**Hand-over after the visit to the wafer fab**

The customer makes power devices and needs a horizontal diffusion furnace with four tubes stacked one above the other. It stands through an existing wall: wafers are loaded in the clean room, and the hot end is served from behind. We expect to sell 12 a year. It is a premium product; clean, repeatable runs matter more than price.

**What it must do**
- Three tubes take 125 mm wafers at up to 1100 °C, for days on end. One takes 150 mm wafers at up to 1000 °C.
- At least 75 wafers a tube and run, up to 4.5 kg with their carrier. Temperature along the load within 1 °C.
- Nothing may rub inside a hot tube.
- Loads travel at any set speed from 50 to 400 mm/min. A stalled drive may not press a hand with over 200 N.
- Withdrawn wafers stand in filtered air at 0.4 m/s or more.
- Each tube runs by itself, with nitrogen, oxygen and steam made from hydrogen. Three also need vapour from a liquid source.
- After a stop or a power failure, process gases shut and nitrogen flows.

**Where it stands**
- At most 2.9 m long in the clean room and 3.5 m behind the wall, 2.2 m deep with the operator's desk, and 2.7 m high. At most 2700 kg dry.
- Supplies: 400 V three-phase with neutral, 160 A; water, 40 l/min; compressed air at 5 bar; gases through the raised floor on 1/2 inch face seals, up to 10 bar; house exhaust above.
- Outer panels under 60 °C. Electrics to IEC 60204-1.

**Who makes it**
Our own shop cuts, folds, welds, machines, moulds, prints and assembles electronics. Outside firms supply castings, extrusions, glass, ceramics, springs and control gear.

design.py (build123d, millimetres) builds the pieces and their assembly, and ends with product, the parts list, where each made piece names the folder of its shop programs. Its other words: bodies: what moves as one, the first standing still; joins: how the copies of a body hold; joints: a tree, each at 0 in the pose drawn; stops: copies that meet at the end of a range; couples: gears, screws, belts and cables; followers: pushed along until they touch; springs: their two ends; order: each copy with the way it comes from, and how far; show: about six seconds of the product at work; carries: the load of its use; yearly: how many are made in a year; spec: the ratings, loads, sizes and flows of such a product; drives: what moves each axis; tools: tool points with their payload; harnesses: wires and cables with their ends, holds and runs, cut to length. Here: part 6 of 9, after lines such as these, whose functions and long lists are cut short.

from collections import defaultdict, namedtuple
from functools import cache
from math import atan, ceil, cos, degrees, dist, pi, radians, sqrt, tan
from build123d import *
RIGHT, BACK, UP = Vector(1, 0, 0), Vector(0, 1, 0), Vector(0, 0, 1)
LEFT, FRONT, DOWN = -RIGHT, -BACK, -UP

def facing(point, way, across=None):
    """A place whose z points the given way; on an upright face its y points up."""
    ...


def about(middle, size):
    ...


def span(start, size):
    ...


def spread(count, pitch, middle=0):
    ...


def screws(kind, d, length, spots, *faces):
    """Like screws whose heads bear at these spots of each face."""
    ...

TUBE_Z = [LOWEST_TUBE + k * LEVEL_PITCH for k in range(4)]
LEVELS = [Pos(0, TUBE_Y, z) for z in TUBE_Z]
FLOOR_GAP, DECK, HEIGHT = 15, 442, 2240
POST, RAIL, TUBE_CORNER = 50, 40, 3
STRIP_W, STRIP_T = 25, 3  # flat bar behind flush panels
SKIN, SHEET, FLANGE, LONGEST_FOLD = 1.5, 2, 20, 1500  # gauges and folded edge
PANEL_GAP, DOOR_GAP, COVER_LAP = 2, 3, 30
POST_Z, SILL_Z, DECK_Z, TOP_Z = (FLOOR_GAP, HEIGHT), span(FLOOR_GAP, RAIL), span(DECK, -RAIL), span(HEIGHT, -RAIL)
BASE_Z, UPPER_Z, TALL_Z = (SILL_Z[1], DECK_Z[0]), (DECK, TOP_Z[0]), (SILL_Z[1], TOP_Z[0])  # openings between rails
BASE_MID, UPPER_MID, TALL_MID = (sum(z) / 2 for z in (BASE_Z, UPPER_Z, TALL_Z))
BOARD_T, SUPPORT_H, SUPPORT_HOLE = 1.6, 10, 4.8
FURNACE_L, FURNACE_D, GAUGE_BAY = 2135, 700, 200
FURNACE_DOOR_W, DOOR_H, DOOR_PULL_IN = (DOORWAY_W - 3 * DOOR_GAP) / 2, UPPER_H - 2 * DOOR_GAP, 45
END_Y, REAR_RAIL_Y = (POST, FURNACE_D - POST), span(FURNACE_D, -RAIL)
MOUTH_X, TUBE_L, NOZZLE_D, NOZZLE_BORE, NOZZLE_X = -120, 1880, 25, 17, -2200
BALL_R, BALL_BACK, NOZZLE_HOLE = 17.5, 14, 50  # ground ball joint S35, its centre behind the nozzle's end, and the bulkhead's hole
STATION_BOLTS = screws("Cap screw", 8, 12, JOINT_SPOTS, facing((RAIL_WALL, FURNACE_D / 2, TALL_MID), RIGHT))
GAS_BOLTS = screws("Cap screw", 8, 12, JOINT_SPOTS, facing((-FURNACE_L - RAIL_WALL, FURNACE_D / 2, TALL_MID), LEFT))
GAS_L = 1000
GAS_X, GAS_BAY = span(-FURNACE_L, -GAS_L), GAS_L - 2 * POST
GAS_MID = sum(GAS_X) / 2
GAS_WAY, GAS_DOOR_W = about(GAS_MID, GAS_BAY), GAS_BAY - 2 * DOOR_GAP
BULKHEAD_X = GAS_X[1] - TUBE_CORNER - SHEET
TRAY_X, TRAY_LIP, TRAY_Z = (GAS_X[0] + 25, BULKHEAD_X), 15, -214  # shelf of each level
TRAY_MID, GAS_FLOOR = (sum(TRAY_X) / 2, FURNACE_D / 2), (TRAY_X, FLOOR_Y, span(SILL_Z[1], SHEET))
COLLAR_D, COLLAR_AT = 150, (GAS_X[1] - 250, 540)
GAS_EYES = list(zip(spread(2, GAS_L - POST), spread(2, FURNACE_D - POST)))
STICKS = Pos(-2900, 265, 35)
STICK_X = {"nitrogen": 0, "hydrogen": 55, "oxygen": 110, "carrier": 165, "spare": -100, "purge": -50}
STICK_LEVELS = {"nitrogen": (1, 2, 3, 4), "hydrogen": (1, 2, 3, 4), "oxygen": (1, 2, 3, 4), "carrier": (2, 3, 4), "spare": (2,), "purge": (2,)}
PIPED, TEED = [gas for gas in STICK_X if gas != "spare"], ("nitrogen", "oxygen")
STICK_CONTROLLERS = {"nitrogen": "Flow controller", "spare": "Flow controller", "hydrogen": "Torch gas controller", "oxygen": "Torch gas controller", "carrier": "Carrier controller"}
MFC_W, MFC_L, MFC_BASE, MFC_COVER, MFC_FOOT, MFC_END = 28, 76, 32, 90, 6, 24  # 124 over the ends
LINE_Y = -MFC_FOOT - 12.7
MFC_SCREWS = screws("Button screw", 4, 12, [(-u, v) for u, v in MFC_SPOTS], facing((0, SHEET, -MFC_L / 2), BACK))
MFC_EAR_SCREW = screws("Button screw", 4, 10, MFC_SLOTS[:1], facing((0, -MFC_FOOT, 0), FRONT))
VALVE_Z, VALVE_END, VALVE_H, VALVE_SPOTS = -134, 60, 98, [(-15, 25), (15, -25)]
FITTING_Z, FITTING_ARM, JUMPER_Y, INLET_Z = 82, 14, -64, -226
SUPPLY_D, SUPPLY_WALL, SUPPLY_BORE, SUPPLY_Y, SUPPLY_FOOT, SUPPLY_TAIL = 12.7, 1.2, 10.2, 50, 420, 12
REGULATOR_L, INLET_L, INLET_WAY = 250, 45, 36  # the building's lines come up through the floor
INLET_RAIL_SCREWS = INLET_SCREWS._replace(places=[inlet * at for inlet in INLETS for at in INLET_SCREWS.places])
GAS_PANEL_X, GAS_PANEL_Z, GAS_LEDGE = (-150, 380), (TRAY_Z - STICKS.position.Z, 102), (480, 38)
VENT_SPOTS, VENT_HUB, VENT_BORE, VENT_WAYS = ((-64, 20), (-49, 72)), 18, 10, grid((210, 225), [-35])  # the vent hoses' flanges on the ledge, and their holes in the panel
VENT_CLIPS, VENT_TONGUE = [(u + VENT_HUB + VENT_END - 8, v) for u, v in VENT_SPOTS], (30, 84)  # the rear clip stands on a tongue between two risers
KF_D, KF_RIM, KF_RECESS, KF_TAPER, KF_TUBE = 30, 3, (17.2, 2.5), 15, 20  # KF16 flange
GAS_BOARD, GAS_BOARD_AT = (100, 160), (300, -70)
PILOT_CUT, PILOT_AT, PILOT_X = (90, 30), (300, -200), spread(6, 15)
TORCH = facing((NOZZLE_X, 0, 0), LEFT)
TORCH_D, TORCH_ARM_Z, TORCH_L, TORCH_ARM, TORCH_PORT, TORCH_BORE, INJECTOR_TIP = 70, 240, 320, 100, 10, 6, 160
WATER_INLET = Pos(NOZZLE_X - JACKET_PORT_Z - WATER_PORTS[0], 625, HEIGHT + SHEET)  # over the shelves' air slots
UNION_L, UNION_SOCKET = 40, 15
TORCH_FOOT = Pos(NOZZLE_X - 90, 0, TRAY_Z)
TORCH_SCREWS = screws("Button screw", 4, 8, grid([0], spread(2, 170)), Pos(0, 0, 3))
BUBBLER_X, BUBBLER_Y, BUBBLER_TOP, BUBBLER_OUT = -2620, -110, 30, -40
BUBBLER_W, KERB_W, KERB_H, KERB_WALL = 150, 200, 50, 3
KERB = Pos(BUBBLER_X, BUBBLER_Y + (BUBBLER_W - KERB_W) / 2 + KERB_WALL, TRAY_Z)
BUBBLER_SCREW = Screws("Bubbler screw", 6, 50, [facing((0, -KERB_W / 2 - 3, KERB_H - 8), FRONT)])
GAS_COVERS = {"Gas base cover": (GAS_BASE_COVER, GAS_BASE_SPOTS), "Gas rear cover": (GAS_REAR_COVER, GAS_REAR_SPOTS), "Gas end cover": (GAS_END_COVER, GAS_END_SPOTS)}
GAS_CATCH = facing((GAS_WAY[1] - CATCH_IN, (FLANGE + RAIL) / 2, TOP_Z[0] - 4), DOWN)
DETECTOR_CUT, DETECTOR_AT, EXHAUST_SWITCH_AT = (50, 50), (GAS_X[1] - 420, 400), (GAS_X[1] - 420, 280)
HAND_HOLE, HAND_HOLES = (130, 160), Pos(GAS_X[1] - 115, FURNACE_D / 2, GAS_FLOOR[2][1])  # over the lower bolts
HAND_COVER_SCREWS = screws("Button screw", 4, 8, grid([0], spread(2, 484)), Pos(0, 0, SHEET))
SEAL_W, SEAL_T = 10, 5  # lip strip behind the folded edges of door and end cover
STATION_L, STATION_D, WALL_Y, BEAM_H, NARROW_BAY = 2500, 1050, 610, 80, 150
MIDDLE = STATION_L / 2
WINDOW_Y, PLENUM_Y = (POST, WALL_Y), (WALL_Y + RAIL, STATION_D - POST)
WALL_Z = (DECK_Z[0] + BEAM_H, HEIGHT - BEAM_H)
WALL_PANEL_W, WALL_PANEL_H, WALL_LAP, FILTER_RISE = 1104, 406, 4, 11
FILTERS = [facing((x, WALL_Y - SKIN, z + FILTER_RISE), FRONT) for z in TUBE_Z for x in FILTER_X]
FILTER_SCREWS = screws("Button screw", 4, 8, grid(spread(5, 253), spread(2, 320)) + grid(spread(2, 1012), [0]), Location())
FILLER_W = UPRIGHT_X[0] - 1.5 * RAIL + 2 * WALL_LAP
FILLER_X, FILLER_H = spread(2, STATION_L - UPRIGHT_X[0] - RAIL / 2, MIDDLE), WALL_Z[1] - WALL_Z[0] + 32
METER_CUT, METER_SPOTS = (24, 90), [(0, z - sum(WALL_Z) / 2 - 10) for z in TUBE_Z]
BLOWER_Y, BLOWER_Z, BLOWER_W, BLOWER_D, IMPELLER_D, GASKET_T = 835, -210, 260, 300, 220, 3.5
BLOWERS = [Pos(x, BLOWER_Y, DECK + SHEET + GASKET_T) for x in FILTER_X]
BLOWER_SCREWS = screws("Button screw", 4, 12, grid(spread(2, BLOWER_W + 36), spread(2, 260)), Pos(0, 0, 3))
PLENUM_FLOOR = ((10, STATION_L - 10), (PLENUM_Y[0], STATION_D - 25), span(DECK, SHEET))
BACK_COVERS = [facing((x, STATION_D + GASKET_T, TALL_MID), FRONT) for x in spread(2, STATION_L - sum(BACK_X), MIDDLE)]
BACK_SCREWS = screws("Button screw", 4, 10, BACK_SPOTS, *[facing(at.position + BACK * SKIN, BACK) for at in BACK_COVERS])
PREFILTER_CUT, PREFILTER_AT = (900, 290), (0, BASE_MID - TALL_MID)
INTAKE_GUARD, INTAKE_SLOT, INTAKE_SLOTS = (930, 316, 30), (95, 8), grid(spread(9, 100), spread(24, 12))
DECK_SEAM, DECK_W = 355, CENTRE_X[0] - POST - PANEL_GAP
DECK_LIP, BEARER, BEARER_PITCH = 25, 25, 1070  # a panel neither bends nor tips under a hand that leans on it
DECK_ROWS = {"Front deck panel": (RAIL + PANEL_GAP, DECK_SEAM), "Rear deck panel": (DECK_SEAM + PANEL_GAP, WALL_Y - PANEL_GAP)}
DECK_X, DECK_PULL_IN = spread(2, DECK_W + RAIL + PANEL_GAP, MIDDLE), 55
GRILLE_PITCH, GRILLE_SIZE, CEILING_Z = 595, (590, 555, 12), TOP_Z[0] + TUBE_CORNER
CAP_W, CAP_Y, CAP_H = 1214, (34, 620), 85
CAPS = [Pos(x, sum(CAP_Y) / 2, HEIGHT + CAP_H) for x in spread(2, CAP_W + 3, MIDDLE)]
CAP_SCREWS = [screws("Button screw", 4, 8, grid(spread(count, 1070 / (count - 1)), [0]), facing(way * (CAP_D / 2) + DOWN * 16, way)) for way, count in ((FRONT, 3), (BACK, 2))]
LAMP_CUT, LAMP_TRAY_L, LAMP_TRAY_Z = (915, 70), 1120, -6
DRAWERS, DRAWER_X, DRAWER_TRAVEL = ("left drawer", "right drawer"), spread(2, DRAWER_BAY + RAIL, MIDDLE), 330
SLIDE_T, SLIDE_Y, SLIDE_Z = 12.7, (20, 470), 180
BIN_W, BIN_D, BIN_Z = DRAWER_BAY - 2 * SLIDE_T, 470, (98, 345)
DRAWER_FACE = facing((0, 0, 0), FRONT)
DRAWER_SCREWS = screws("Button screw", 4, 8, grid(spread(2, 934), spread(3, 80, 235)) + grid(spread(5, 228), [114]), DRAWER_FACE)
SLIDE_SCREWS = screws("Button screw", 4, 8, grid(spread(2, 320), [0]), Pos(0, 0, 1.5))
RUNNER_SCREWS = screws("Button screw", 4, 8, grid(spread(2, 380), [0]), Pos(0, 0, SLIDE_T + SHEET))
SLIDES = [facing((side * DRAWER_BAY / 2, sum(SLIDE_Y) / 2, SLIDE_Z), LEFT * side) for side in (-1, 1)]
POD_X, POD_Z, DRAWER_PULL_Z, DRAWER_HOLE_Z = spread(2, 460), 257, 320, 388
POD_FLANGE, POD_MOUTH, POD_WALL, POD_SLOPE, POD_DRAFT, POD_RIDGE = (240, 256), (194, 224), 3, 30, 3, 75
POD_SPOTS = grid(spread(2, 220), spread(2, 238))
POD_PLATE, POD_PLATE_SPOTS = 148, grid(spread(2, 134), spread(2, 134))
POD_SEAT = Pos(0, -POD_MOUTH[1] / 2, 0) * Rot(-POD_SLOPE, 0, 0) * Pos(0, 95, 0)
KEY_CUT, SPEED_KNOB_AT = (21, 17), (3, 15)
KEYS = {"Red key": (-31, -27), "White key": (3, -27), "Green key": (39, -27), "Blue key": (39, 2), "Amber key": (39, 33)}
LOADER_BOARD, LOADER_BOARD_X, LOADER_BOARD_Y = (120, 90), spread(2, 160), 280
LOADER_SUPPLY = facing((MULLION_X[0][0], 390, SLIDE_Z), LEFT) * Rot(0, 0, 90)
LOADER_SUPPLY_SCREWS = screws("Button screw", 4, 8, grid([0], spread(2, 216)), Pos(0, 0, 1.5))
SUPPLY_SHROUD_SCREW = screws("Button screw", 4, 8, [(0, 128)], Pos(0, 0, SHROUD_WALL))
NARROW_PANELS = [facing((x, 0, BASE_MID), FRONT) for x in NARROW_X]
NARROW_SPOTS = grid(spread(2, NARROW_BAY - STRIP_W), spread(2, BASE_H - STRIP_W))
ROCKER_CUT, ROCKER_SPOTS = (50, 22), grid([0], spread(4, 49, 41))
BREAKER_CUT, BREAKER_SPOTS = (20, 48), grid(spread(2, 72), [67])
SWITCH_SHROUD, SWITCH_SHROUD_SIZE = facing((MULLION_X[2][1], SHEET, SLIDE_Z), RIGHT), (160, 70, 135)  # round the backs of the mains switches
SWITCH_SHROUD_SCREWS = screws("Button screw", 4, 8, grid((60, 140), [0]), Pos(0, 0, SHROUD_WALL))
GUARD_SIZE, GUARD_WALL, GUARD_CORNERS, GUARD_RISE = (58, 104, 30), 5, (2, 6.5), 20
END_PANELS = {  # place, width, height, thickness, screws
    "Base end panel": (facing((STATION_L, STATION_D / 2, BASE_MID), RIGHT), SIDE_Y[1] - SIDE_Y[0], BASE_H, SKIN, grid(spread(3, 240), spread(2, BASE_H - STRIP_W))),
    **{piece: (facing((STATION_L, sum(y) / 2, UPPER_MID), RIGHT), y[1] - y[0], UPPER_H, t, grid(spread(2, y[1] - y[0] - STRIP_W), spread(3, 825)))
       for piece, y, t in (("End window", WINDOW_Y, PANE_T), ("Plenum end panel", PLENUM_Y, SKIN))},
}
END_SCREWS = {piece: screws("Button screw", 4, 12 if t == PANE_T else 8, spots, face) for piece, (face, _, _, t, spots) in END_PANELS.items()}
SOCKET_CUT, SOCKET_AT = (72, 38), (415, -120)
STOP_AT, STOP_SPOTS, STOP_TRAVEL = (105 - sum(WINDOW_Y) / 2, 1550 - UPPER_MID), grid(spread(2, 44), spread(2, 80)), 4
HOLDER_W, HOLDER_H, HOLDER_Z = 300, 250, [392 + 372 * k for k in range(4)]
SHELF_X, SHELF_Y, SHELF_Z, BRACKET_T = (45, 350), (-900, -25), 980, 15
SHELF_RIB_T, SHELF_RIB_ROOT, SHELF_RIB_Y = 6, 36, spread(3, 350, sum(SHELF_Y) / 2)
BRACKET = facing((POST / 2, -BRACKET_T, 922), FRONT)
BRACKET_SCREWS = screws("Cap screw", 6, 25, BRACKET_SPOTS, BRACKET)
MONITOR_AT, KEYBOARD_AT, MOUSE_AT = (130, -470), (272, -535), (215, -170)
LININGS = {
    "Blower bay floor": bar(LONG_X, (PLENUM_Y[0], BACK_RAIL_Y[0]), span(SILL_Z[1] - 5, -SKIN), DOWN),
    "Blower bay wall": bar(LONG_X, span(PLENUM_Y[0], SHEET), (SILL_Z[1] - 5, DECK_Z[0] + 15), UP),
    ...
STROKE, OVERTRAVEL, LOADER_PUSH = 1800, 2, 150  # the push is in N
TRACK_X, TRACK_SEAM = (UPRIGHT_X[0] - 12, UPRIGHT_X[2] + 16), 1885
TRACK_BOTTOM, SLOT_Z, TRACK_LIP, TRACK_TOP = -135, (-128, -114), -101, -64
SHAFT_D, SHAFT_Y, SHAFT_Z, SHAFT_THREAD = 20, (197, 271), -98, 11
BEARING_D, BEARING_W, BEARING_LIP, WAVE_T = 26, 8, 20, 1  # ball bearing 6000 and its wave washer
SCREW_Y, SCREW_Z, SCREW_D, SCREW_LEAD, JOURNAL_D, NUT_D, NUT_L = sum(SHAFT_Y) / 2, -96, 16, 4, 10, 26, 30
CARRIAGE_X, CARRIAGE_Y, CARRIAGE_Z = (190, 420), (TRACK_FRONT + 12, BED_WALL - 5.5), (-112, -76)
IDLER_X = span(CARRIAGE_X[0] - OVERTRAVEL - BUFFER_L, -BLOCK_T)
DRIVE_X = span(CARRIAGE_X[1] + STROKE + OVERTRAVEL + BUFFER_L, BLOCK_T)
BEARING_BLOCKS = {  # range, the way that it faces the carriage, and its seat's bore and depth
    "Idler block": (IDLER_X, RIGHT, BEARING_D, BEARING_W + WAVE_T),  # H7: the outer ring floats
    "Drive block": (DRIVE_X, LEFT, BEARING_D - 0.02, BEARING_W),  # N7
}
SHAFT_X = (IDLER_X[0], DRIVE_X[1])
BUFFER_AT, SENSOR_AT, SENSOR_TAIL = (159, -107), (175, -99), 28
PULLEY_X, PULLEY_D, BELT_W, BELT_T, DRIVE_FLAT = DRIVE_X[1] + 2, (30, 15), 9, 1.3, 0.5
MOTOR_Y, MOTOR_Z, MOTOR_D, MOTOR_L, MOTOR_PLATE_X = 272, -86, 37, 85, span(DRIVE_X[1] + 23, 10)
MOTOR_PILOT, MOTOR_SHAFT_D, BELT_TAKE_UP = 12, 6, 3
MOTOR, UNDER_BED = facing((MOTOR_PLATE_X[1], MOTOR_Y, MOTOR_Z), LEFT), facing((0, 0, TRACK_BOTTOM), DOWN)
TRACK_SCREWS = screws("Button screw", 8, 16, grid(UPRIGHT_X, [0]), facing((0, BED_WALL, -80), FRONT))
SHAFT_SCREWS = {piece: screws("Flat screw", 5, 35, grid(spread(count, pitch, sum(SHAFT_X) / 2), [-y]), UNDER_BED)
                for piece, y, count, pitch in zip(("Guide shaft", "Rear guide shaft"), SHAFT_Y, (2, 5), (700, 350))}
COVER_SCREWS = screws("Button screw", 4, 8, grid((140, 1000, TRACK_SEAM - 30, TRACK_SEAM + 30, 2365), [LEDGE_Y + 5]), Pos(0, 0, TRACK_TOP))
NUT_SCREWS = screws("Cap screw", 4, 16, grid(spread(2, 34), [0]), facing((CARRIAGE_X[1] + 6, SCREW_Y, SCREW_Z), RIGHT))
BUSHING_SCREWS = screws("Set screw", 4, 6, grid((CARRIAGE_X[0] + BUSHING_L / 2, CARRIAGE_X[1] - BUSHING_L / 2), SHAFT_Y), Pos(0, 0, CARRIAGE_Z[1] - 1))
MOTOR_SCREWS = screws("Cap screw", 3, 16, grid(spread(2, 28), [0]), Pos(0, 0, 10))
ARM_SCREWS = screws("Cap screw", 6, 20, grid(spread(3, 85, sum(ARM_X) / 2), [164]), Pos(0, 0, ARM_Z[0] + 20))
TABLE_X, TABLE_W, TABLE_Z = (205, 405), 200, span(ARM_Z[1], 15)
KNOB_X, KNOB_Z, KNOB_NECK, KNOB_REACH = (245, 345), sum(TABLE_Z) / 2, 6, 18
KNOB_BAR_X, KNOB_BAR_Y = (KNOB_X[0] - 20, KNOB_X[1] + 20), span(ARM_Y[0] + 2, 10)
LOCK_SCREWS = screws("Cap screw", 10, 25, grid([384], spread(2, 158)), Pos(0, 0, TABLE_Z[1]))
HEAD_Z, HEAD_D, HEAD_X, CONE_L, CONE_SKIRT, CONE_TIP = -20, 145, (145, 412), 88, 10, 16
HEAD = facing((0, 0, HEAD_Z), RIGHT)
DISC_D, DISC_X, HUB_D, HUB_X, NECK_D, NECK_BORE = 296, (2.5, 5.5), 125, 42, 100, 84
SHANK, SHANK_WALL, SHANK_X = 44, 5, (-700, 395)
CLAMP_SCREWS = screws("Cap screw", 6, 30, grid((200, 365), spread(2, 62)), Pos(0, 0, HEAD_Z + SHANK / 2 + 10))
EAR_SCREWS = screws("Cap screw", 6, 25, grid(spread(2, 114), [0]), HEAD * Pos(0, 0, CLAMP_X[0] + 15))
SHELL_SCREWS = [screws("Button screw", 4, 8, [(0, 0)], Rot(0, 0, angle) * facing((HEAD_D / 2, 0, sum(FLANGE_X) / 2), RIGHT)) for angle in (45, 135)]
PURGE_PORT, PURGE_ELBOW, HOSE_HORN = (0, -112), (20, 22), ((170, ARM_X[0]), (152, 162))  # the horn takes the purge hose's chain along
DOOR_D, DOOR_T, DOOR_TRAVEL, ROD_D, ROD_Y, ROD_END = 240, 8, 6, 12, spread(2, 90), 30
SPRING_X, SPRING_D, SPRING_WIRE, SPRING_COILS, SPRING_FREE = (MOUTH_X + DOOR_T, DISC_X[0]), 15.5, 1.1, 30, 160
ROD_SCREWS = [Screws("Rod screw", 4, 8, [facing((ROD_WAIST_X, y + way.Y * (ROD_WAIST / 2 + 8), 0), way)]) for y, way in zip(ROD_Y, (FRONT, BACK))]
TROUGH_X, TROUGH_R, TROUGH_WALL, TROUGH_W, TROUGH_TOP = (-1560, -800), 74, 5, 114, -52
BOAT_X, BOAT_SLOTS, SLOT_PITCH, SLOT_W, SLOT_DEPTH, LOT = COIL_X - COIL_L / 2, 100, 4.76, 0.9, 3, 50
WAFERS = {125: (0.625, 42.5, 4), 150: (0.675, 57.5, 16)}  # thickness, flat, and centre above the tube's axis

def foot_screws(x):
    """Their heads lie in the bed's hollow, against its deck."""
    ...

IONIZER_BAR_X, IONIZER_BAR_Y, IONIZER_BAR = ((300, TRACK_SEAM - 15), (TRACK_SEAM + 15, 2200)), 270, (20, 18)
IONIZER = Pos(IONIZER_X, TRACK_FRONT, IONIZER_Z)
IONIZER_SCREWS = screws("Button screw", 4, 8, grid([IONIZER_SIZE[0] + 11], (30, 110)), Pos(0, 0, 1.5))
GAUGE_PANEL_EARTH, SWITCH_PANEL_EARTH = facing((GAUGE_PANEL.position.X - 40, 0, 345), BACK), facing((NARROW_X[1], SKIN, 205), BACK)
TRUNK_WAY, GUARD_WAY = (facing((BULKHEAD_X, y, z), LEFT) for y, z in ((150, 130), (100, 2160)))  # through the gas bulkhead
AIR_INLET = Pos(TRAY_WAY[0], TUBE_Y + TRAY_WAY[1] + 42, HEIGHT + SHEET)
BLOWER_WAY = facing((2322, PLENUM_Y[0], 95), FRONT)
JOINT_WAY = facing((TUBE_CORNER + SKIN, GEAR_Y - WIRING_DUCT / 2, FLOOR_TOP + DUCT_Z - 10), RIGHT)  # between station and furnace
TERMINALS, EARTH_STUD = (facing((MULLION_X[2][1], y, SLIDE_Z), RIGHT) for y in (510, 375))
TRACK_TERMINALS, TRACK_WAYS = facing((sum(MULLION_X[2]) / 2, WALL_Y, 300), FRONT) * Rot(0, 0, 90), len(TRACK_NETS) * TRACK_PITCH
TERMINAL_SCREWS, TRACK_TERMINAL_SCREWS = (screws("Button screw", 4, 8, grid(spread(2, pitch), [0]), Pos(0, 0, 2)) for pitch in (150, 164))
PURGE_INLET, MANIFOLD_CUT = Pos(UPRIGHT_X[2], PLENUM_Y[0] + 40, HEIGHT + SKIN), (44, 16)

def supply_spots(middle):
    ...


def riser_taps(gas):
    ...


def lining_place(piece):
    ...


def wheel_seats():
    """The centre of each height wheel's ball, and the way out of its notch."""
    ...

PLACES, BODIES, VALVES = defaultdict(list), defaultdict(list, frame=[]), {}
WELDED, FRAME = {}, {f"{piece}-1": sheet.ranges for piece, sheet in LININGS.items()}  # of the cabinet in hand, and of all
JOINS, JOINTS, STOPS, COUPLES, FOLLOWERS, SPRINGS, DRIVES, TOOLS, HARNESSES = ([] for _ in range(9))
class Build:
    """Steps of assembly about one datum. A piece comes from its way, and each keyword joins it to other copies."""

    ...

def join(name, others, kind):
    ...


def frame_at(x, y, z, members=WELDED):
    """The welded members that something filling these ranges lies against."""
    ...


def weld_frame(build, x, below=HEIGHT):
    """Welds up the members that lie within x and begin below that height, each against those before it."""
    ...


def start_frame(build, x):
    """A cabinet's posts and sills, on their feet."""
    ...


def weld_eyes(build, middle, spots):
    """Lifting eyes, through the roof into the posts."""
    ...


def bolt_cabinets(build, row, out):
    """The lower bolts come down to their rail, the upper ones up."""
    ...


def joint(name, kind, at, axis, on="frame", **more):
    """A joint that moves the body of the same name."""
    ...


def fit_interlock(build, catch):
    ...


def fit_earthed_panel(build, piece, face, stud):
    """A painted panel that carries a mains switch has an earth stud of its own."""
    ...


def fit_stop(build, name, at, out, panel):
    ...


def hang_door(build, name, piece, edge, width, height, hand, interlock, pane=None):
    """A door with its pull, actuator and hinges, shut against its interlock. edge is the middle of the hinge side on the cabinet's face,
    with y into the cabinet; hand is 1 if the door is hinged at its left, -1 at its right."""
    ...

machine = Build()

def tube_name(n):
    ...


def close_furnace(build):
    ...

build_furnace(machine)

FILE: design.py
def build_gas_panel(n, level):
    """One level's sticks on their panel; gives the group, the panel, and each gas's inlet line and outlet."""
    sticks, inlets, outlets = Build(level * STICKS), {}, {}
    face = facing((0, 0, 0), FRONT)
    panel = sticks.fit("Gas panel", face)
    for gas in (gas for gas, levels in STICK_LEVELS.items() if n in levels):
        at = Pos(STICK_X[gas], 0, 0)
        stick = Build(sticks.datum * at)
        valve = VALVES[n, gas] = stick.fit("Nitrogen valve" if gas == "nitrogen" else "Gas valve")
        if gas in PIPED:
            inlets[gas] = stick.fit("Inlet line", way=DOWN, weld=valve)  # orbital welds throughout
        if gas == "purge":
            outlets[gas] = stick.fit("Male connector", facing((0, LINE_Y, -MFC_L), DOWN))
        else:
            stick.unit(f"{STICK_CONTROLLERS[gas]} base", f"{STICK_CONTROLLERS[gas]} cover", Location(), "frame")
            outlets[gas] = stick.fit("Check valve" if gas in TEED else "Outlet gland" if gas in PIPED else "Blanking cap", Pos(0, LINE_Y, MFC_END))
        if gas in TEED:
            fitting = "Weld tee" if gas == "oxygen" or n in STICK_LEVELS["purge"] else "Weld elbow"
            outlets[gas] = stick.fit(fitting, Pos(0, LINE_Y, FITTING_Z), weld=outlets[gas])
        sticks.take(f"{gas} stick {n}", stick, FRONT)
        sticks.screw(screws("Button screw", 4, 8, VALVE_SPOTS, facing((0, -3, VALVE_Z), FRONT)), at)
        if gas != "purge":
            sticks.screw(MFC_EAR_SCREW, at)
            sticks.screw(MFC_SCREWS, at)
    sticks.fit("Nitrogen line", way=FRONT, weld=[outlets["nitrogen"], outlets["oxygen"]])
    if "purge" in outlets:
        sticks.fit("Purge line", weld=[outlets["purge"], outlets["nitrogen"]])
    return sticks, panel, inlets, outlets


def build_vent_port(build, level, panel):
    """The free end of each vent hose is parked in a clip on the panel's ledge."""
    ledge = level * STICKS * Pos(0, 0, GAS_PANEL_Z[1])
    for k, (spot, seat) in enumerate(zip(VENT_SPOTS, VENT_CLIPS), 1):
        clip = build.fit("Hose clip", ledge * Pos(*seat), [UP * 10, LEFT * 320], snap=panel)
        port = Build(ledge * facing((*spot, KF_D / 2), RIGHT))
        flange = port.fit("Vent flange")
        port.fit("Vent union", Pos(0, 0, VENT_HUB), weld=flange, clamp=clip)
        build.take(f"vent port {k}", port, [LEFT * 20, UP * 10, LEFT * 300])


def build_gas_level(build, n, level, shelf, risers):
    torch = Build(level)
    chamber = torch.fit("Torch chamber", TORCH)
    torch.fit("Torch heater", TORCH_FOOT, RIGHT, 240, rests=chamber)
    arms, seat = Vector(NOZZLE_X - TORCH_ARM_Z, 0, 0), TORCH_ARM - UNION_SOCKET
    has_bubbler = n in STICK_LEVELS["carrier"]
    hydrogen = torch.fit("Torch check valve", TORCH * Pos(0, 0, TORCH_L - UNION_SOCKET), LEFT, press=chamber)
    oxygen = torch.fit("Torch union", facing(arms + UP * seat, UP), press=chamber)
    vapour = torch.fit("Torch check valve" if has_bubbler else "Torch cap", facing(arms + FRONT * seat, FRONT), FRONT, press=chamber)
    sticks, panel, inlets, outlets = build_gas_panel(n, level)
    build.take(f"gas panel {n}", sticks, [FRONT * 20, UP * 16, FRONT * 620])
    join(panel, shelf, "weld")
    for gas, line in inlets.items():
        join(line, risers[gas], "weld")
    if has_bubbler:
        build.fit("Bubbler kerb", level * KERB, [UP * 16, FRONT * 300], weld=shelf)
    face = level * STICKS * facing((0, 0, 0), FRONT)
    holder = build.fit("Board holder", face * Pos(*GAS_BOARD_AT), FRONT, snap=panel)
    build.fit("Gas board", face * Pos(*GAS_BOARD_AT, SUPPORT_H), FRONT, snap=holder)
    build.fit("Pilot manifold", face * Pos(*PILOT_AT), FRONT, snap=panel)
    if "purge" in outlets:
        build_vent_port(build, level, panel)
    build.wind("Nozzle seal", level * facing((BULKHEAD_X, 0, 0), LEFT), press=f"Nozzle sleeve-{n}")  # tamped into its sleeve
    build.take(f"torch {n}", torch, [LEFT * 45, UP * 16, FRONT * 420])
    build.screw(TORCH_SCREWS, level * TORCH_FOOT, via=[UP * 30, RIGHT * 45, FRONT * 420])
    build.fit("Ball joint clamp", level * TORCH * Pos(0, 0, -BALL_BACK), [UP * 40, FRONT * 200, LEFT * 60, FRONT * 140], clamp=[chamber, tube_name(n)])
    if has_bubbler:
        bubbler = build.fit("Bubbler", level * Pos(BUBBLER_X, BUBBLER_Y, TRAY_Z), [UP * (KERB_H + 2), FRONT * 300], rests=shelf)
        build.screw(BUBBLER_SCREW, level * KERB)
        build.fit("Carrier line", level * STICKS, [UP * 18, FRONT * 600], weld=outlets["carrier"], crimp=bubbler)  # by the fitting's nut and ferrule
        build.fit("Vapour hose", level, FRONT, 250, crimp=bubbler, press=vapour)
    build.fit("Oxygen line", level * STICKS, UP, 30, weld=outlets["oxygen"], press=oxygen)
    build.fit("Hydrogen line", level * STICKS, [LEFT * 25, UP * 25, FRONT * 600], weld=outlets["hydrogen"], press=hydrogen)


def build_gas_cabinet(build):
    cabinet = Build()
    start_frame(cabinet, GAS_X)
    cabinet.fit("Gas floor", Pos(*TRAY_MID, SILL_Z[1]), UP, HEIGHT, weld=frame_at(*GAS_FLOOR))
    weld_frame(cabinet, GAS_X)
    bulkhead = cabinet.fit("Gas bulkhead", facing((BULKHEAD_X, FURNACE_D / 2, TALL_MID), LEFT), RIGHT, weld=frame_at(span(BULKHEAD_X, SHEET), END_Y, TALL_Z))
    cabinet.fit_all("Nozzle sleeve", [level * facing((BULKHEAD_X, 0, 0), LEFT) for level in LEVELS], LEFT, weld=bulkhead)
    shelves = [cabinet.fit("Gas shelf", facing((*TRAY_MID, z + TRAY_Z - SHEET), DOWN), LEFT, GAS_L, weld=[bulkhead, *frame_at(TRAY_X, END_Y, span(z + TRAY_Z, 10))])
               for z in TUBE_Z]
    risers = {}
    for gas, spot in zip(PIPED, supply_spots((0, 0))):
        riser, inlet = (Build(Pos(*spot, SUPPLY_FOOT)) for _ in range(2))
        risers[gas] = riser.fit({4: "Supply riser", 3: "Carrier riser", 1: "Single riser"}[len(STICK_LEVELS[gas])])
        riser.fit("Riser plug", facing((0, 0, riser_taps(gas)[-1] + SUPPLY_TAIL), DOWN), weld=risers[gas])
        cabinet.take(f"{gas} riser", riser, UP, 1850)
        regulator = inlet.fit("Hydrogen regulator" if gas == "hydrogen" else "Gas regulator")
        inlet.fit("Inlet gland", facing((0, 0, -REGULATOR_L), DOWN), DOWN, weld=regulator)
        cabinet.take(f"{gas} inlet", inlet, [DOWN * 2, FRONT * 100, DOWN * 28, FRONT * 600])
        join(risers[gas], [shelves[0], regulator], "weld")
    cabinet.screw(INLET_RAIL_SCREWS, via=[BACK * 80])
    roof = cabinet.fit("Gas roof", Pos(GAS_MID, FURNACE_D / 2, HEIGHT), weld=frame_at(GAS_X, (0, FURNACE_D), span(HEIGHT, SHEET)))
    cabinet.fit("Exhaust collar", Pos(*COLLAR_AT, HEIGHT + SHEET), weld=roof)
    weld_eyes(cabinet, Pos(GAS_MID, FURNACE_D / 2), GAS_EYES)
    build.take("gas cabinet", cabinet, LEFT, 150)
    bolt_cabinets(build, GAS_BOLTS, LEFT)
    build.fit("Hand hole cover", HAND_HOLES, [UP * 10, LEFT * 40, FRONT * 620])
    build.screw(HAND_COVER_SCREWS, HAND_HOLES, via=[FRONT * 620])
    for n, level in enumerate(LEVELS, 1):
        build_gas_level(build, n, level, shelves[n - 1], risers)
    build.fit("Hydrogen detector", Pos(*DETECTOR_AT, HEIGHT + SHEET), snap=roof)
    build.fit("Exhaust switch", Pos(*EXHAUST_SWITCH_AT, HEIGHT + SHEET), snap=roof)
    build.fit("Air manifold", AIR_INLET, snap=roof)
    build.fit("Water manifold", WATER_INLET, snap=roof)
    build.fit("Trunk grommet", TRUNK_WAY, LEFT, snap=bulkhead)
    build.fit("Cable grommet", GUARD_WAY, LEFT, snap=bulkhead)
    front = fit_interlock(build, GAS_CATCH)
    build.fit("Gas door seal", facing((GAS_MID, 0, UPPER_MID), FRONT), FRONT, glue=frame_at(GAS_WAY, (0, RAIL), UPPER_Z))
    for y in (span(END_Y[0], SEAL_W), span(END_Y[1], -SEAL_W)):
        build.fit("End cover seal", facing((GAS_X[0] - SKIN, sum(y) / 2, TALL_MID), LEFT), LEFT, glue=frame_at(span(GAS_X[0] - SKIN + FLANGE, SEAL_T), y, TALL_Z))
    for piece, (face, spots) in GAS_COVERS.items():
        build.fit(piece, face, Plane(face).z_dir)
        build.screw(screws("Button screw", 4, 8, spots, face))
    hang_door(build, "gas door", "Gas door", Pos(GAS_WAY[0] + DOOR_GAP / 2, 0, UPPER_MID), GAS_DOOR_W, DOOR_H, 1, front, "Gas door pane")


build_gas_cabinet(machine)


def weld_station():
    station = Build()
    start_frame(station, (0, STATION_L))
    weld_frame(station, (0, STATION_L), DECK + 1)

    def line(*pieces):
        for piece in pieces:
            station.fit(piece, lining_place(piece), LININGS[piece].out, 450, weld=frame_at(*LININGS[piece].ranges))

    line("Blower bay floor", "Blower bay wall")
    station.fit("Plenum floor", Pos(MIDDLE, sum(PLENUM_FLOOR[1]) / 2, DECK), UP, 1820, weld=frame_at(*PLENUM_FLOOR))
    weld_frame(station, (0, STATION_L))
    line("Base side sheet", "Plenum side sheet", "Plenum roof")
    wall = span(WALL_Y, -SKIN)
    for k, face in enumerate(FILTERS, 1):
        pair = Build(face)
        panel = pair.fit("Filter panel")
        pair.fit("Filter grid", weld=panel)  # spot welds
        station.take(f"filter panel {k}", pair, FRONT)
        join(panel, frame_at(about(face.position.X, WALL_PANEL_W), wall, about(face.position.Z, WALL_PANEL_H)), "weld")
    for piece, x in zip(("Wall filler", "Meter strip"), FILLER_X):
        station.fit(piece, facing((x, wall[0], sum(WALL_Z) / 2), FRONT), FRONT, weld=frame_at(about(x, FILLER_W), wall, WALL_Z))
    for top in CAPS:
        station.fit("Lamp tray", top, weld=frame_at(about(top.position.X, LAMP_TRAY_L), CAP_Y, span(HEIGHT, CAP_H)))
    return station

def build_air(build):
    for n, seat in enumerate(BLOWERS, 1):
        axis, name = seat * facing((0, 15, BLOWER_Z), RIGHT), f"blower {n}"
        build.fit("Blower gasket", seat, [UP * 10, BACK * 420])
        blower = build.step([build.copy("Blower case", seat), build.copy("Blower impeller", axis, name)], [UP * 380, BACK * 420], 0)
        build.screw(BLOWER_SCREWS, seat)  # with thread lock, as on the fans and pulleys
        joint(name, "hinge", axis.position, RIGHT)
        DRIVES.append({"joint": name, "by": blower, "rated": 2.5, "peak": 4, "speed": 7800, "brake": False})
    build.fit("Cable grommet", BLOWER_WAY, FRONT, snap="Blower bay wall-1")
    build.fit("Station terminals", TERMINALS, RIGHT)
    build.screw(TERMINAL_SCREWS, TERMINALS)
    past_mullion = [FRONT * 50, LEFT * 100, FRONT * WALL_Y]
    build.fit("Track terminals", TRACK_TERMINALS, past_mullion)
    build.screw(TRACK_TERMINAL_SCREWS, TRACK_TERMINALS, via=past_mullion)
    for face in FILTERS:
        build.fit("HEPA filter", face, BACK, 480)
        build.screw(FILTER_SCREWS, face)
    build.fit_all("Purge meter", [PLACES["Meter strip"][0] * Pos(*spot) for spot in METER_SPOTS], FRONT, snap="Meter strip-1")  # held by the nuts on their ports
    build.fit("Purge manifold", PURGE_INLET, snap="Plenum roof-1")
    for k, face in enumerate(BACK_COVERS, 1):
        wall = Build(face)
        back = wall.fit("Station back cover")
        wall.fit("Back cover rib", facing((0, UPPER_MID - TALL_MID, 0), DOWN), weld=back)  # spot welds
        wall.fit("Intake guard", Pos(*PREFILTER_AT, INTAKE_GUARD[2]), weld=back)
        wall.fit("Back cover gasket", glue=back)
        build.take(f"back cover {k}", wall, BACK)
        build.fit("Prefilter", face * Pos(*PREFILTER_AT, -SKIN) * Rot(0, 180, 0), BACK, snap=back)
    build.screw(BACK_SCREWS)
    for k, top in enumerate(CAPS, 1):
        build.fit("Lamp", top * facing((0, 0, LAMP_TRAY_Z - SHEET), DOWN), [DOWN * 10, RIGHT * STATION_L], snap=f"Lamp tray-{k}")  # hung in its own spring clips
    for x in spread(4, GRILLE_PITCH, MIDDLE):
        seat = Pos(x, sum(WINDOW_Y) / 2, CEILING_Z + STRIP_T)
        build.fit("Ceiling grille", seat, [UP * 36, RIGHT * STATION_L], rests=frame_at(about(x, GRILLE_SIZE[0]), about(seat.position.Y, 100), span(seat.position.Z, 12)))
    for top in CAPS:
        build.fit("Lamp cap", top, UP, 100)
        for row in CAP_SCREWS:
            build.screw(row, top)


def build_pod(face, body):
    pod = Build(face, body)
    pod.fit("Control pod")
    top, out = POD_SEAT * Pos(0, 0, SHEET), Plane(POD_SEAT).z_dir
    plate = pod.fit("Button plate", top, out, 20)
    pod.fit_all("Plate screw", [top * Pos(*spot) for spot in POD_PLATE_SPOTS], out, 10)
    for piece, spot in {**KEYS, "Speed knob": SPEED_KNOB_AT}.items():
        pod.fit(piece, top * Pos(*spot), out, 35, snap=plate)
    return pod


def build_drawer(build, name, x):
    at = Pos(x, 0, 0)
    for slide in SLIDES:
        build.unit("Slide channel", "Slide runner", at * slide, name, FRONT, 480)
        build.screw(SLIDE_SCREWS, at * slide)
    drawer = Build(at, name)
    tray = drawer.fit("Drawer bin")
    front = drawer.fit("Drawer front", DRAWER_FACE * Pos(0, BASE_MID), FRONT)
    drawer.screw(DRAWER_SCREWS)
    drawer.fit("Recessed pull", DRAWER_FACE * Pos(0, DRAWER_PULL_Z), FRONT, snap=front)
    for k, (u, board) in enumerate(zip(POD_X, LOADER_BOARD_X), 1):
        face, seat = DRAWER_FACE * Pos(u, POD_Z), Pos(board, LOADER_BOARD_Y, BIN_Z[0] + SHEET)
        drawer.take(f"{name} pod {k}", build_pod(at * face, name), FRONT, 130)
        drawer.fit_all("Thumb screw", [face * Pos(*spot, POD_WALL) for spot in POD_SPOTS], FRONT, 12)
        holder = drawer.fit("Loader board holder", seat, snap=tray)
        drawer.fit("Loader board", seat * Pos(0, 0, SUPPORT_H), snap=holder)
    build.take(name, drawer, FRONT, 490)
    for slide in SLIDES:
        build.screw(RUNNER_SCREWS, at * slide, name)
    joint(name, "slide", (x, sum(SLIDE_Y) / 2, SLIDE_Z), FRONT, range=[0, DRAWER_TRAVEL])


def build_station(build):
    build.take("station frame", weld_station(), RIGHT, 100)
    bolt_cabinets(build, STATION_BOLTS, RIGHT)
    build_air(build)
    build.fit("Loader supply", LOADER_SUPPLY, LEFT)
    build.screw(LOADER_SUPPLY_SCREWS, LOADER_SUPPLY)
    x, y, z = EARTH_STUD.position
    build.fit("Earth stud", EARTH_STUD, RIGHT, weld=frame_at(span(x, 14), about(y, 14), about(z, 14)))
    build.fit("Cable bushing", JOINT_WAY, RIGHT, snap="Furnace end sheet-1")
    for face, piece, switch, spots in zip(NARROW_PANELS, ("Loader switch panel", "Mains switch panel"), ("Loader switch", "Mains switch"), (ROCKER_SPOTS, BREAKER_SPOTS)):
        panel = fit_earthed_panel(build, piece, face, SWITCH_PANEL_EARTH) if switch == "Mains switch" else build.fit(piece, face, FRONT)
        build.screw(screws("Button screw", 4, 8, NARROW_SPOTS, face))
        build.fit_all(switch, [face * Pos(*spot) for spot in spots], FRONT, snap=panel)
    build.fit("Switch guard", NARROW_PANELS[1] * Pos(*BREAKER_SPOTS[1]) * Pos(0, GUARD_RISE), FRONT, glue="Mains switch panel-1")
    build.fit("Switch shroud", SWITCH_SHROUD, BACK, 45)
    build.screw(SWITCH_SHROUD_SCREWS, SWITCH_SHROUD)
    build.fit("Supply shroud", LOADER_SUPPLY, LEFT)
    build.screw(SUPPLY_SHROUD_SCREW, LOADER_SUPPLY)
    for name, x in zip(DRAWERS, DRAWER_X):
        build_drawer(build, name, x)


def close_station(build):
    for piece, (face, *_) in END_PANELS.items():
        build.fit(piece, face, RIGHT)
        build.screw(END_SCREWS[piece])
    build.fit("Service socket", PLACES["Base end panel"][0] * Pos(*SOCKET_AT), RIGHT, snap="Base end panel-1")  # held by its own screw claws
    stop = PLACES["End window"][0] * Pos(*STOP_AT, SHEET)
    plate = build.fit("Stop plate", stop, RIGHT)
    build.screw(screws("Button screw", 4, 10, STOP_SPOTS, stop))
    fit_stop(build, "emergency stop", stop, RIGHT, plate)
    for piece, heights in (("Binder holder", HOLDER_Z[:2]), ("Sheet holder", HOLDER_Z[2:])):
        build.fit_all(piece, [facing((STATION_L, sum(PLENUM_Y) / 2, z), RIGHT) for z in heights], RIGHT, glue="Plenum end panel-1")  # foam tape
    for x in DECK_X:
        for piece, y in DECK_ROWS.items():
            build.fit(piece, Pos(x, sum(y) / 2, DECK), UP, DECK_LIP + 5, rests=frame_at(about(x, DECK_W), y, span(DECK, -DECK_LIP)))
    desk = Build()
    bracket = desk.fit("Shelf bracket", BRACKET)
    arm = desk.fit("Shelf arm", facing((POST / 2, -BRACKET_T, SHELF_Z - RAIL / 2), FRONT), FRONT, weld=bracket)
    desk.fit("Arm cap", facing((POST / 2, SHELF_Y[0], SHELF_Z - RAIL / 2), FRONT), FRONT, press=arm)
    shelf = desk.fit("Operator shelf", Pos(sum(SHELF_X) / 2, sum(SHELF_Y) / 2, SHELF_Z), RIGHT, weld=arm)
    desk.fit_all("Shelf rib", [facing((SHELF_X[0], y, SHELF_Z), FRONT) for y in SHELF_RIB_Y], DOWN, weld=[arm, shelf])
    build.take("operator's shelf", desk, FRONT)
    build.screw(BRACKET_SCREWS)
    for piece, spot in (("Monitor", MONITOR_AT), ("Keyboard", KEYBOARD_AT), ("Mouse", MOUSE_AT)):
        build.fit(piece, Pos(*spot, SHELF_Z), rests=shelf)


build_station(machine)


def build_track(n, level):
    """Bed, guides, screw, carriage and motor of one loader, built on the bench."""
    loader, spindle, rotor = f"loader {n}", f"lead screw {n}", f"loader motor {n}"
    slide = Build(level, loader)
    carriage = slide.fit("Carriage")
    for x, out in zip(CARRIAGE_X, (LEFT, RIGHT)):  # the nearest to the paddle bears 1000 N at the rated load
        slide.fit_all("Ball bushing", [facing((x, y, SHAFT_Z), -out) for y in SHAFT_Y], out)
    slide.screw(BUSHING_SCREWS)
    nut, lead = slide.step([slide.copy("Lead nut", facing((CARRIAGE_X[1], SCREW_Y, SCREW_Z), RIGHT)),
                            slide.copy("Lead screw", facing((IDLER_X[1], SCREW_Y, SCREW_Z), RIGHT), spindle)], RIGHT, 270)
    slide.screw(NUT_SCREWS)

    track = Build(level)
    track.fit("Energy chain", press=track.fit("Track bed"))
    for (piece, row), y in zip(SHAFT_SCREWS.items(), SHAFT_Y):
        track.fit(piece, facing((SHAFT_X[0], y, SHAFT_Z), RIGHT))
        track.screw(row)
    track.take(f"carriage {n}", slide, LEFT, 2200)
    for (piece, (x, way, bore, depth)), end in zip(BEARING_BLOCKS.items(), (-OVERTRAVEL, STROKE + OVERTRAVEL)):
        support, inner = Build(level), x[way.X > 0]
        housing, mouth = support.fit(piece), facing((inner, SCREW_Y, SCREW_Z), -way)
        if depth > BEARING_W:
            support.fit("Wave washer", mouth * Pos(0, 0, BEARING_W), way)
        rings = support.unit("Bearing outer ring", "Bearing inner ring", mouth, spindle, way, press=housing if bore < BEARING_D else [])
        buffer = support.fit("Buffer", facing((inner, *BUFFER_AT), way), way)
        support.fit("Limit switch", facing((inner, *SENSOR_AT), way), -way)
        track.take(f"{piece.lower()} {n}", support, -way, 200)
        track.screw(foot_screws(x))
        join(rings[1], lead, "press")
        STOPS.append({"joint": loader, "at": end, "between": [carriage, buffer]})
    drive = Build(level)
    drive.fit("Motor plate")
    motor = drive.unit("Loader motor case", "Loader motor shaft", MOTOR, rotor, RIGHT)
    drive.screw(MOTOR_SCREWS, MOTOR)
    wheels = []
    for build, piece, y, z, bore, body in ((track, "Screw pulley", SCREW_Y, SCREW_Z, JOURNAL_D, spindle), (drive, "Motor pulley", MOTOR_Y, MOTOR_Z, MOTOR_SHAFT_D, rotor)):
        wheels.append(build.fit(piece, facing((PULLEY_X, y, z), RIGHT), RIGHT if build is track else LEFT, 25, body))
        build.screw(screws("Set screw", 3, 4, [(PULLEY_X + 15.5, y)], Pos(0, 0, z + bore / 2 - DRIVE_FLAT + 4)), body=body)
    track.take(f"loader drive {n}", drive, RIGHT, 160)
    track.screw(foot_screws(MOTOR_PLATE_X))
    belt = track.wind("Toothed belt", facing((PULLEY_X + 1.5, SCREW_Y, SCREW_Z), RIGHT))  # endless: slipped on with the motor slid in

    joint(loader, "slide", track.point(sum(CARRIAGE_X) / 2, SCREW_Y, SHAFT_Z), RIGHT, range=[-OVERTRAVEL, STROKE + OVERTRAVEL])
    joint(spindle, "hinge", track.point(DRIVE_X[0], SCREW_Y, SCREW_Z), LEFT)
    joint(rotor, "hinge", track.point(MOTOR_PLATE_X[1], MOTOR_Y, MOTOR_Z), LEFT)
    COUPLES.extend([{"follows": spindle, "drive": loader, "ratio": 360 / SCREW_LEAD, "between": [lead, nut], "unit": True},
                    {"follows": rotor, "drive": spindle, "between": wheels[::-1], "belt": belt}])
    # 0.35 N m x 2 on a lead of 4 at an efficiency of 0.35 would give 380 N; the board's current limit keeps the push to what a trapped hand bears
    # Guides, wipers and door springs take 40 N; 125 rpm at the screw gives 500 mm/min
    DRIVES.append({"joint": loader, "by": motor, "rated": LOADER_PUSH, "peak": LOADER_PUSH, "speed": 8.3, "brake": False})
    return track


def build_head(n, level):
    """Arm, alignment, clamp, doors and paddle, with a boat of wafers."""
    loader, door, size = f"loader {n}", f"tube door {n}", 150 if n == 1 else 125
    front = Build(level, loader)
    hub = front.fit("Door hub", HEAD)
    neck = front.fit("Door neck", HEAD, RIGHT, weld=hub)
    front.fit("Head flange", HEAD, RIGHT, weld=neck)
    front.fit("Door disc", facing((0, 0, 0), RIGHT), LEFT, weld=hub)
    fitting = front.fit("Purge fitting", facing((DISC_X[1], *PURGE_PORT), RIGHT) * Rot(0, 0, -90), RIGHT)
    front.fit("Purge lance", way=LEFT, press=fitting)  # by the fitting's grip ring
    springs = front.fit_all("Door spring", [facing((SPRING_X[0], y, 0), RIGHT) for y in ROD_Y], LEFT)
    quartz = front.fit("Tube door", facing((MOUTH_X, 0, 0), RIGHT), LEFT, body=door)
    rods = front.fit_all("Door rod", [facing((MOUTH_X - DOOR_TRAVEL, y, 0), RIGHT) for y in ROD_Y], LEFT, 170)
    for row in ROD_SCREWS:
        front.screw(row)

    head = Build(level, loader)
    head.fit("Knob bar", weld=head.fit("Loader arm"))
    table = Build(level, loader)
    table.fit("Adjusting plate")
    table.fit_all("Side knob", [facing((x, KNOB_BAR_Y[0], KNOB_Z), FRONT) for x in KNOB_X], FRONT)
    for centre, way in wheel_seats():
        table.fit("Height wheel", Pos(centre.X, centre.Y, TABLE_Z[1]), way)
    head.take(f"table {n}", table)
    head.screw(LOCK_SCREWS)
    head.fit("Paddle clamp")
    head.take(f"doors {n}", front, LEFT)
    head.screw(EAR_SCREWS)
    paddle = head.fit("Paddle", Pos(SHANK_X[0], 0, 0), LEFT, 550)
    head.fit("Clamp cap")
    head.screw(CLAMP_SCREWS)

    centre = facing((BOAT_X, 0, WAFERS[size][2]), RIGHT)
    carrier = head.fit(f"Boat {size}", centre, rests=paddle)
    head.fit(f"Wafer lot {size}", centre, UP, 80, rests=carrier)

    joint(door, "slide", head.point(MOUTH_X, 0, 0), RIGHT, on=loader, range=[-DOOR_TRAVEL, OVERTRAVEL])
    STOPS.append({"joint": door, "at": -DOOR_TRAVEL, "between": [quartz, rods[0]]})
    FOLLOWERS.append({"joint": door, "between": [quartz, tube_name(n)], "toward": -1})
    SPRINGS.extend({"copy": spring, "from": [door, head.point(SPRING_X[0], y, 0)], "to": [loader, head.point(SPRING_X[1], y, 0)]} for spring, y in zip(springs, ROD_Y))
    TOOLS.append({"on": paddle, "at": head.point(BOAT_X, 0, -TROUGH_R), "payload_kg": 5})
    return head


def build_loader(build, n, level):
    loader, over_head = f"loader {n}", [UP * 200, FRONT * 640]
    build.take(f"track {n}", build_track(n, level), FRONT, 640)
    build.screw(TRACK_SCREWS, level, via=[FRONT * 15, UP * 30, FRONT * 600])
    build.take(f"head {n}", build_head(n, level), [RIGHT * 1650, FRONT * 480])
    build.screw(ARM_SCREWS, level, loader, over_head)
    for piece, x in (("Track cover", TRACK_X[0] - SKIN), ("Drive cover", TRACK_X[1])):
        hood = Build(level)
        sheet = hood.fit(piece)
        hood.fit("Track end", facing((x, 0, 0), RIGHT), RIGHT if x > MIDDLE else LEFT, weld=sheet)
        if piece == "Drive cover":
            hood.fit("Ionizer bracket", IONIZER, weld=sheet)
        build.take(f"{piece.lower()} {n}", hood, over_head)
    build.screw(COVER_SCREWS, level, via=over_head)
    build.fit("Ionizer bar", level * Pos(0, IONIZER_BAR_Y, TRACK_TOP), over_head, glue=[f"Track cover-{n}", f"Drive cover-{n}"])  # foam tape
    shell = Build(level * HEAD, loader)
    shell.fit("Head cone", Pos(0, 0, HEAD_X[1]), weld=shell.fit("Head shell"))
    build.take(f"head shell {n}", shell, RIGHT, 300)
    for row in SHELL_SCREWS:
        build.screw(row, level * HEAD, loader)
    build.unit("Ionizer box", "Ionizer switches", level * IONIZER, "frame", FRONT, 600)
    build.screw(IONIZER_SCREWS, level * IONIZER)


for number, datum in enumerate(LEVELS, 1):
    build_loader(machine, number, datum)
close_station(machine)
close_furnace(machine)


# 400 V 125 A   mains terminals, isolator, contactor ("isolator line", "isolator load", "heater bus"); 50 A breakers to the transformers ("primaries")
# 170 V 105 A   each zone's winding, fuse and thyristor ("thyristors") to its taps ("heater")
# 230 V   8 A   behind the contactor: torch heaters ("gas trunk")
# 230 V   6 A   ahead of it: control supply and monitor; 6 A: cooler fans ("fan"); 16 A: blowers, lamps, ionizers, socket and loader supply ("station feed")
#  24 V  20 A   control supply, by the control terminals: sequencer, safety relay, controllers and the thyristors' fans ("furnace control"); gas boards, with flow controllers, pilots and bubblers ("gas trunk")
#  24 V   6 A   loader supply: loader boards ("loader control"), with motors, encoders and limit switches ("drawer", "track") and keys ("pod")
# Safety relay, in: both stop buttons, three doors, cooler water, torch water, cooling air, hydrogen detector, exhaust switch ("emergency stop", "guards"), and the controllers' cut-outs ("probes")
# Safety relay, out: contactor coil; hydrogen inlet valve; each gas board's relay, which feeds pilots, igniter and flow controllers; each loader board's relay, which feeds the motor
# When it drops, heaters, torches and loaders stop, all valves but the nitrogen's spring shut, and nitrogen flows through its open valve and flow controller
# Each hydrogen pilot is fed past the processor: through the torch's 750 C limiter and flame safeguard, then a relay that comparators hold while oxygen flows in excess ("torch", "pilots")
PLUG_L = {"ferrule": 5, "spade 4.8": 12, "spade 6.3": 12, "ring M6": 11, "ring M8": 11, "IDC 20": 4.5, "solder": 1, "C13": 44, "USB-A": 24, "USB-C": 20}
Cable = namedtuple("Cable", "kind d radius")
FLEX, HEAVY_FLEX, FEED = Cable("3x0.75 cable", 5.7, 25), Cable("3x1.5 cable", 7.1, 30), Cable("3x2.5 cable", 8.5, 32)
WHITE_FLEX, HOT_FLEX = FLEX._replace(kind="white 3x0.75 cable"), FLEX._replace(kind="3x0.75 silicone cable")
MOTOR_CABLE, SENSOR_CABLE = Cable("white 6x0.25 screened cable", 6.1, 36), Cable("white 3x0.14 cable", 3.5, 14)
TRACK_CABLE, LINK_CABLE, STOP_CABLE = Cable("10x0.25 screened cable", 7.3, 50), Cable("3x0.25 screened cable", 5, 35), Cable("4x0.5 cable", 5.7, 22)
PROBE_CABLE, GUARD_CABLE, PAIR = Cable("orange 4x0.25 PTFE compensating cable", 4, 20), Cable("yellow 4x0.25 cable", 4.4, 20), Cable("grey 2x0.25 twisted pair cable", 3, 15)
TORCH_CABLE, BUBBLER_CABLE = Cable("grey 5x0.25 cable", 4.4, 20), Cable("black 2x0.75 cable", 5.4, 22)
SOLENOID_CABLE, ENABLE_WIRE = Cable("yellow 2x0.5 cable", 4.8, 20), "0.5 mm2 yellow"
PURGE_HOSE, PILOT_HOSE, DRAUGHT_HOSE = Cable("white PFA hose", 4, 20), Cable("green PU hose", 4, 20), Cable("white PTFE hose", 6, 30)
VENT_HOSE, WATER_HOSE = Cable("grey braided PTFE hose", 9, 60), Cable("blue PFA hose", 9.5, 50)
PHASES = {"L1": "brown", "L2": "black", "L3": "grey"}
MAINS_AMPS, PRIMARY_AMPS, HEATER_AMPS, GAS_BOARD_AMPS = 125, 45, 105, 3.8
CORE_COLOURS = ("white", "brown", "green", "yellow", "grey", "pink", "blue", "red", "black", "violet")  # DIN 47100
IN_DUCT = {"in": "Wiring duct-1", "dressed": True}
TRUNK_STAND_OFF = (11.2, 11.2, 9.4, 6)  # of the gas trunk's middle from each level's panel
SILL_LANES = {"stop": 24, "feed": 35, "supply": 47}


def cable_end(copy, by, at, out, **more):
    return {"on": copy, "by": by, "at": list(at), "out": list(out), **more}


def terminals(copy, at, out, row, pitch=5, by="ferrule"):
    return cable_end(copy, by, at, out, row=list(row), pitch=pitch)


def once_fitted(end):
    """An end that waits in its place for a unit that comes later."""
    return end | {"after": end["on"]}


def nearest_member(point):
    return min(FRAME, key=lambda name: dist(point, [min(max(p, a), b) for p, (a, b) in zip(point, FRAME[name])]))


def pad(at, along, on=None):
    """A self-adhesive cable mount, on the nearest piece of the frame unless another is named."""
    return {"by": "tape", "on": on or nearest_member(at), "at": list(at), "along": list(along)}


def pads(start, end, on=None, pitch=330):
    start, line = Vector(start), Vector(end) - Vector(start)
    count = ceil(line.length / pitch)
    return [pad(tuple(start + line * (k / count)), line.normalized(), on) for k in range(count + 1)]


def tie(at, along, on):
    return {"tie": on, "at": list(at), "along": list(along)}


def fork(at, along):
    return {"at": list(at), "along": list(along)}


def bent(line, radius):
    """The points that lead a cable round the corners of a line, and its length."""
    points, length = [], sum((b - a).length for a, b in zip(line, line[1:]))
    for before, corner, after in zip(line, line[1:], line[2:]):
        a, b = before - corner, after - corner
        half = radians(180 - a.get_angle(b)) / 2
        if half > 0.01:
            leg = min(radius * tan(half), a.length / (1 if before is line[0] else 2), b.length / (1 if after is line[-1] else 2))
            a, b = a.normalized() * leg, b.normalized() * leg
            points += [corner + a, corner + (a + b).normalized() * (leg * tan(half / 2)), corner + b]
            length -= 2 * leg * (1 - half / tan(half))
    return [[round(v, 1) for v in point] for point, last in zip(points, line[:1] + points) if (point - last).length > 2], length


class Harness:
    """Named ends, the runs between them, and the cables and wires that go through these."""

    def __init__(self, name, after, ends):
        self.ends, self.holds, self.runs, self.cables, self.wires = ends, {}, [], [], []
        plugs = {label: {word: end[word] for word in end if word != "at"} if "board" in end else end for label, end in ends.items()}
        HARNESSES.append({"name": name, "after": after, "ends": plugs, "holds": self.holds, "runs": self.runs, "cables": self.cables, "wires": self.wires})

    def label(self, stop):
        if isinstance(stop, str):
            return stop
        label = next((label for label, hold in self.holds.items() if hold is stop), f"hold {len(self.holds) + 1}")
        self.holds[label] = stop
        return label

    def leaving(self, stop, toward, radius):
        """The line from a hold, or from behind a plug and on to a first corner straight ahead of it."""
        if isinstance(stop, dict):
            return [Vector(stop["at"])]
        end = self.ends[stop]
        toward = self.ends[toward] if isinstance(toward, str) else toward
        out, target = Vector(end["out"]), Vector(toward["at"] if isinstance(toward, dict) else toward)
        start = Vector(end["at"]) + out * PLUG_L.get(end.get("by"), 0)
        return [start] if out.get_angle(target - start) < 5 else [start, start + out * (radius + 3)]

    def run(self, *way, radius=25, **more):
        """Ends by their names, holds, and the corners between them; each free length is cut to suit."""
        via, marks = [self.label(way[0])], [k for k, stop in enumerate(way) if isinstance(stop, (str, dict))]
        for a, b in zip(marks, marks[1:]):
            line = [*self.leaving(way[a], way[a + 1], radius), *map(Vector, way[a + 1:b]), *self.leaving(way[b], way[b - 1], radius)[::-1]]
            points, length = bent(line, radius)
            via += [round(length + (0.5 if points else 0.1), 1), *points, self.label(way[b])]
        self.runs.append({"via": via, **more})

    def cable(self, cable, start, end, **more):
        self.cables.append({"kind": cable.kind, "d": cable.d, "from": start, "to": end, **more})


def lay(name, after, cable, start, *way, duct=False, **more):
    """One cable from end to end; duct: it lies in the furnace's wiring duct after its last hold."""
    harness = Harness(name, after, {"start": start, "end": way[-1]})
    if duct:
        last = max(k for k, stop in enumerate(way[:-1]) if isinstance(stop, dict))
        harness.run("start", *way[:last + 1], radius=cable.radius)
        harness.run(*way[last:-1], "end", radius=cable.radius, **IN_DUCT)
    else:
        harness.run("start", *way[:-1], "end", radius=cable.radius)
    harness.cable(cable, "start", "end", **more)


def lay_wires(name, after, wires, start, *way, radius):
    """Single wires of (net, size, amps) from pin to like pin, tied together."""
    harness = Harness(name, after, {"start": start, "end": way[-1]})
    harness.run("start", *way[:-1], "end", radius=radius, **({"cover": "ties"} if wires[1:] else {}))
    harness.wires += [[net, f"start.{pin}", f"end.{pin}", *wire] for pin, (net, *wire) in enumerate(wires, 1)]


def mains_cores(amps, first=1):
    return [[net, str(first + k), str(1 + k), colour, amps * (net != "PE")] for k, (net, colour) in enumerate((("L", "brown"), ("N", "blue"), ("PE", "green-yellow")))]


def cores(nets, amps, first=1, last=1):
    """Cores in the usual colours, counted from a first pin at the start and from another at the end."""
    return [[net, str(first + k), str(last + k), CORE_COLOURS[k], amps.get(net, 0.05)] for k, net in enumerate(nets)]
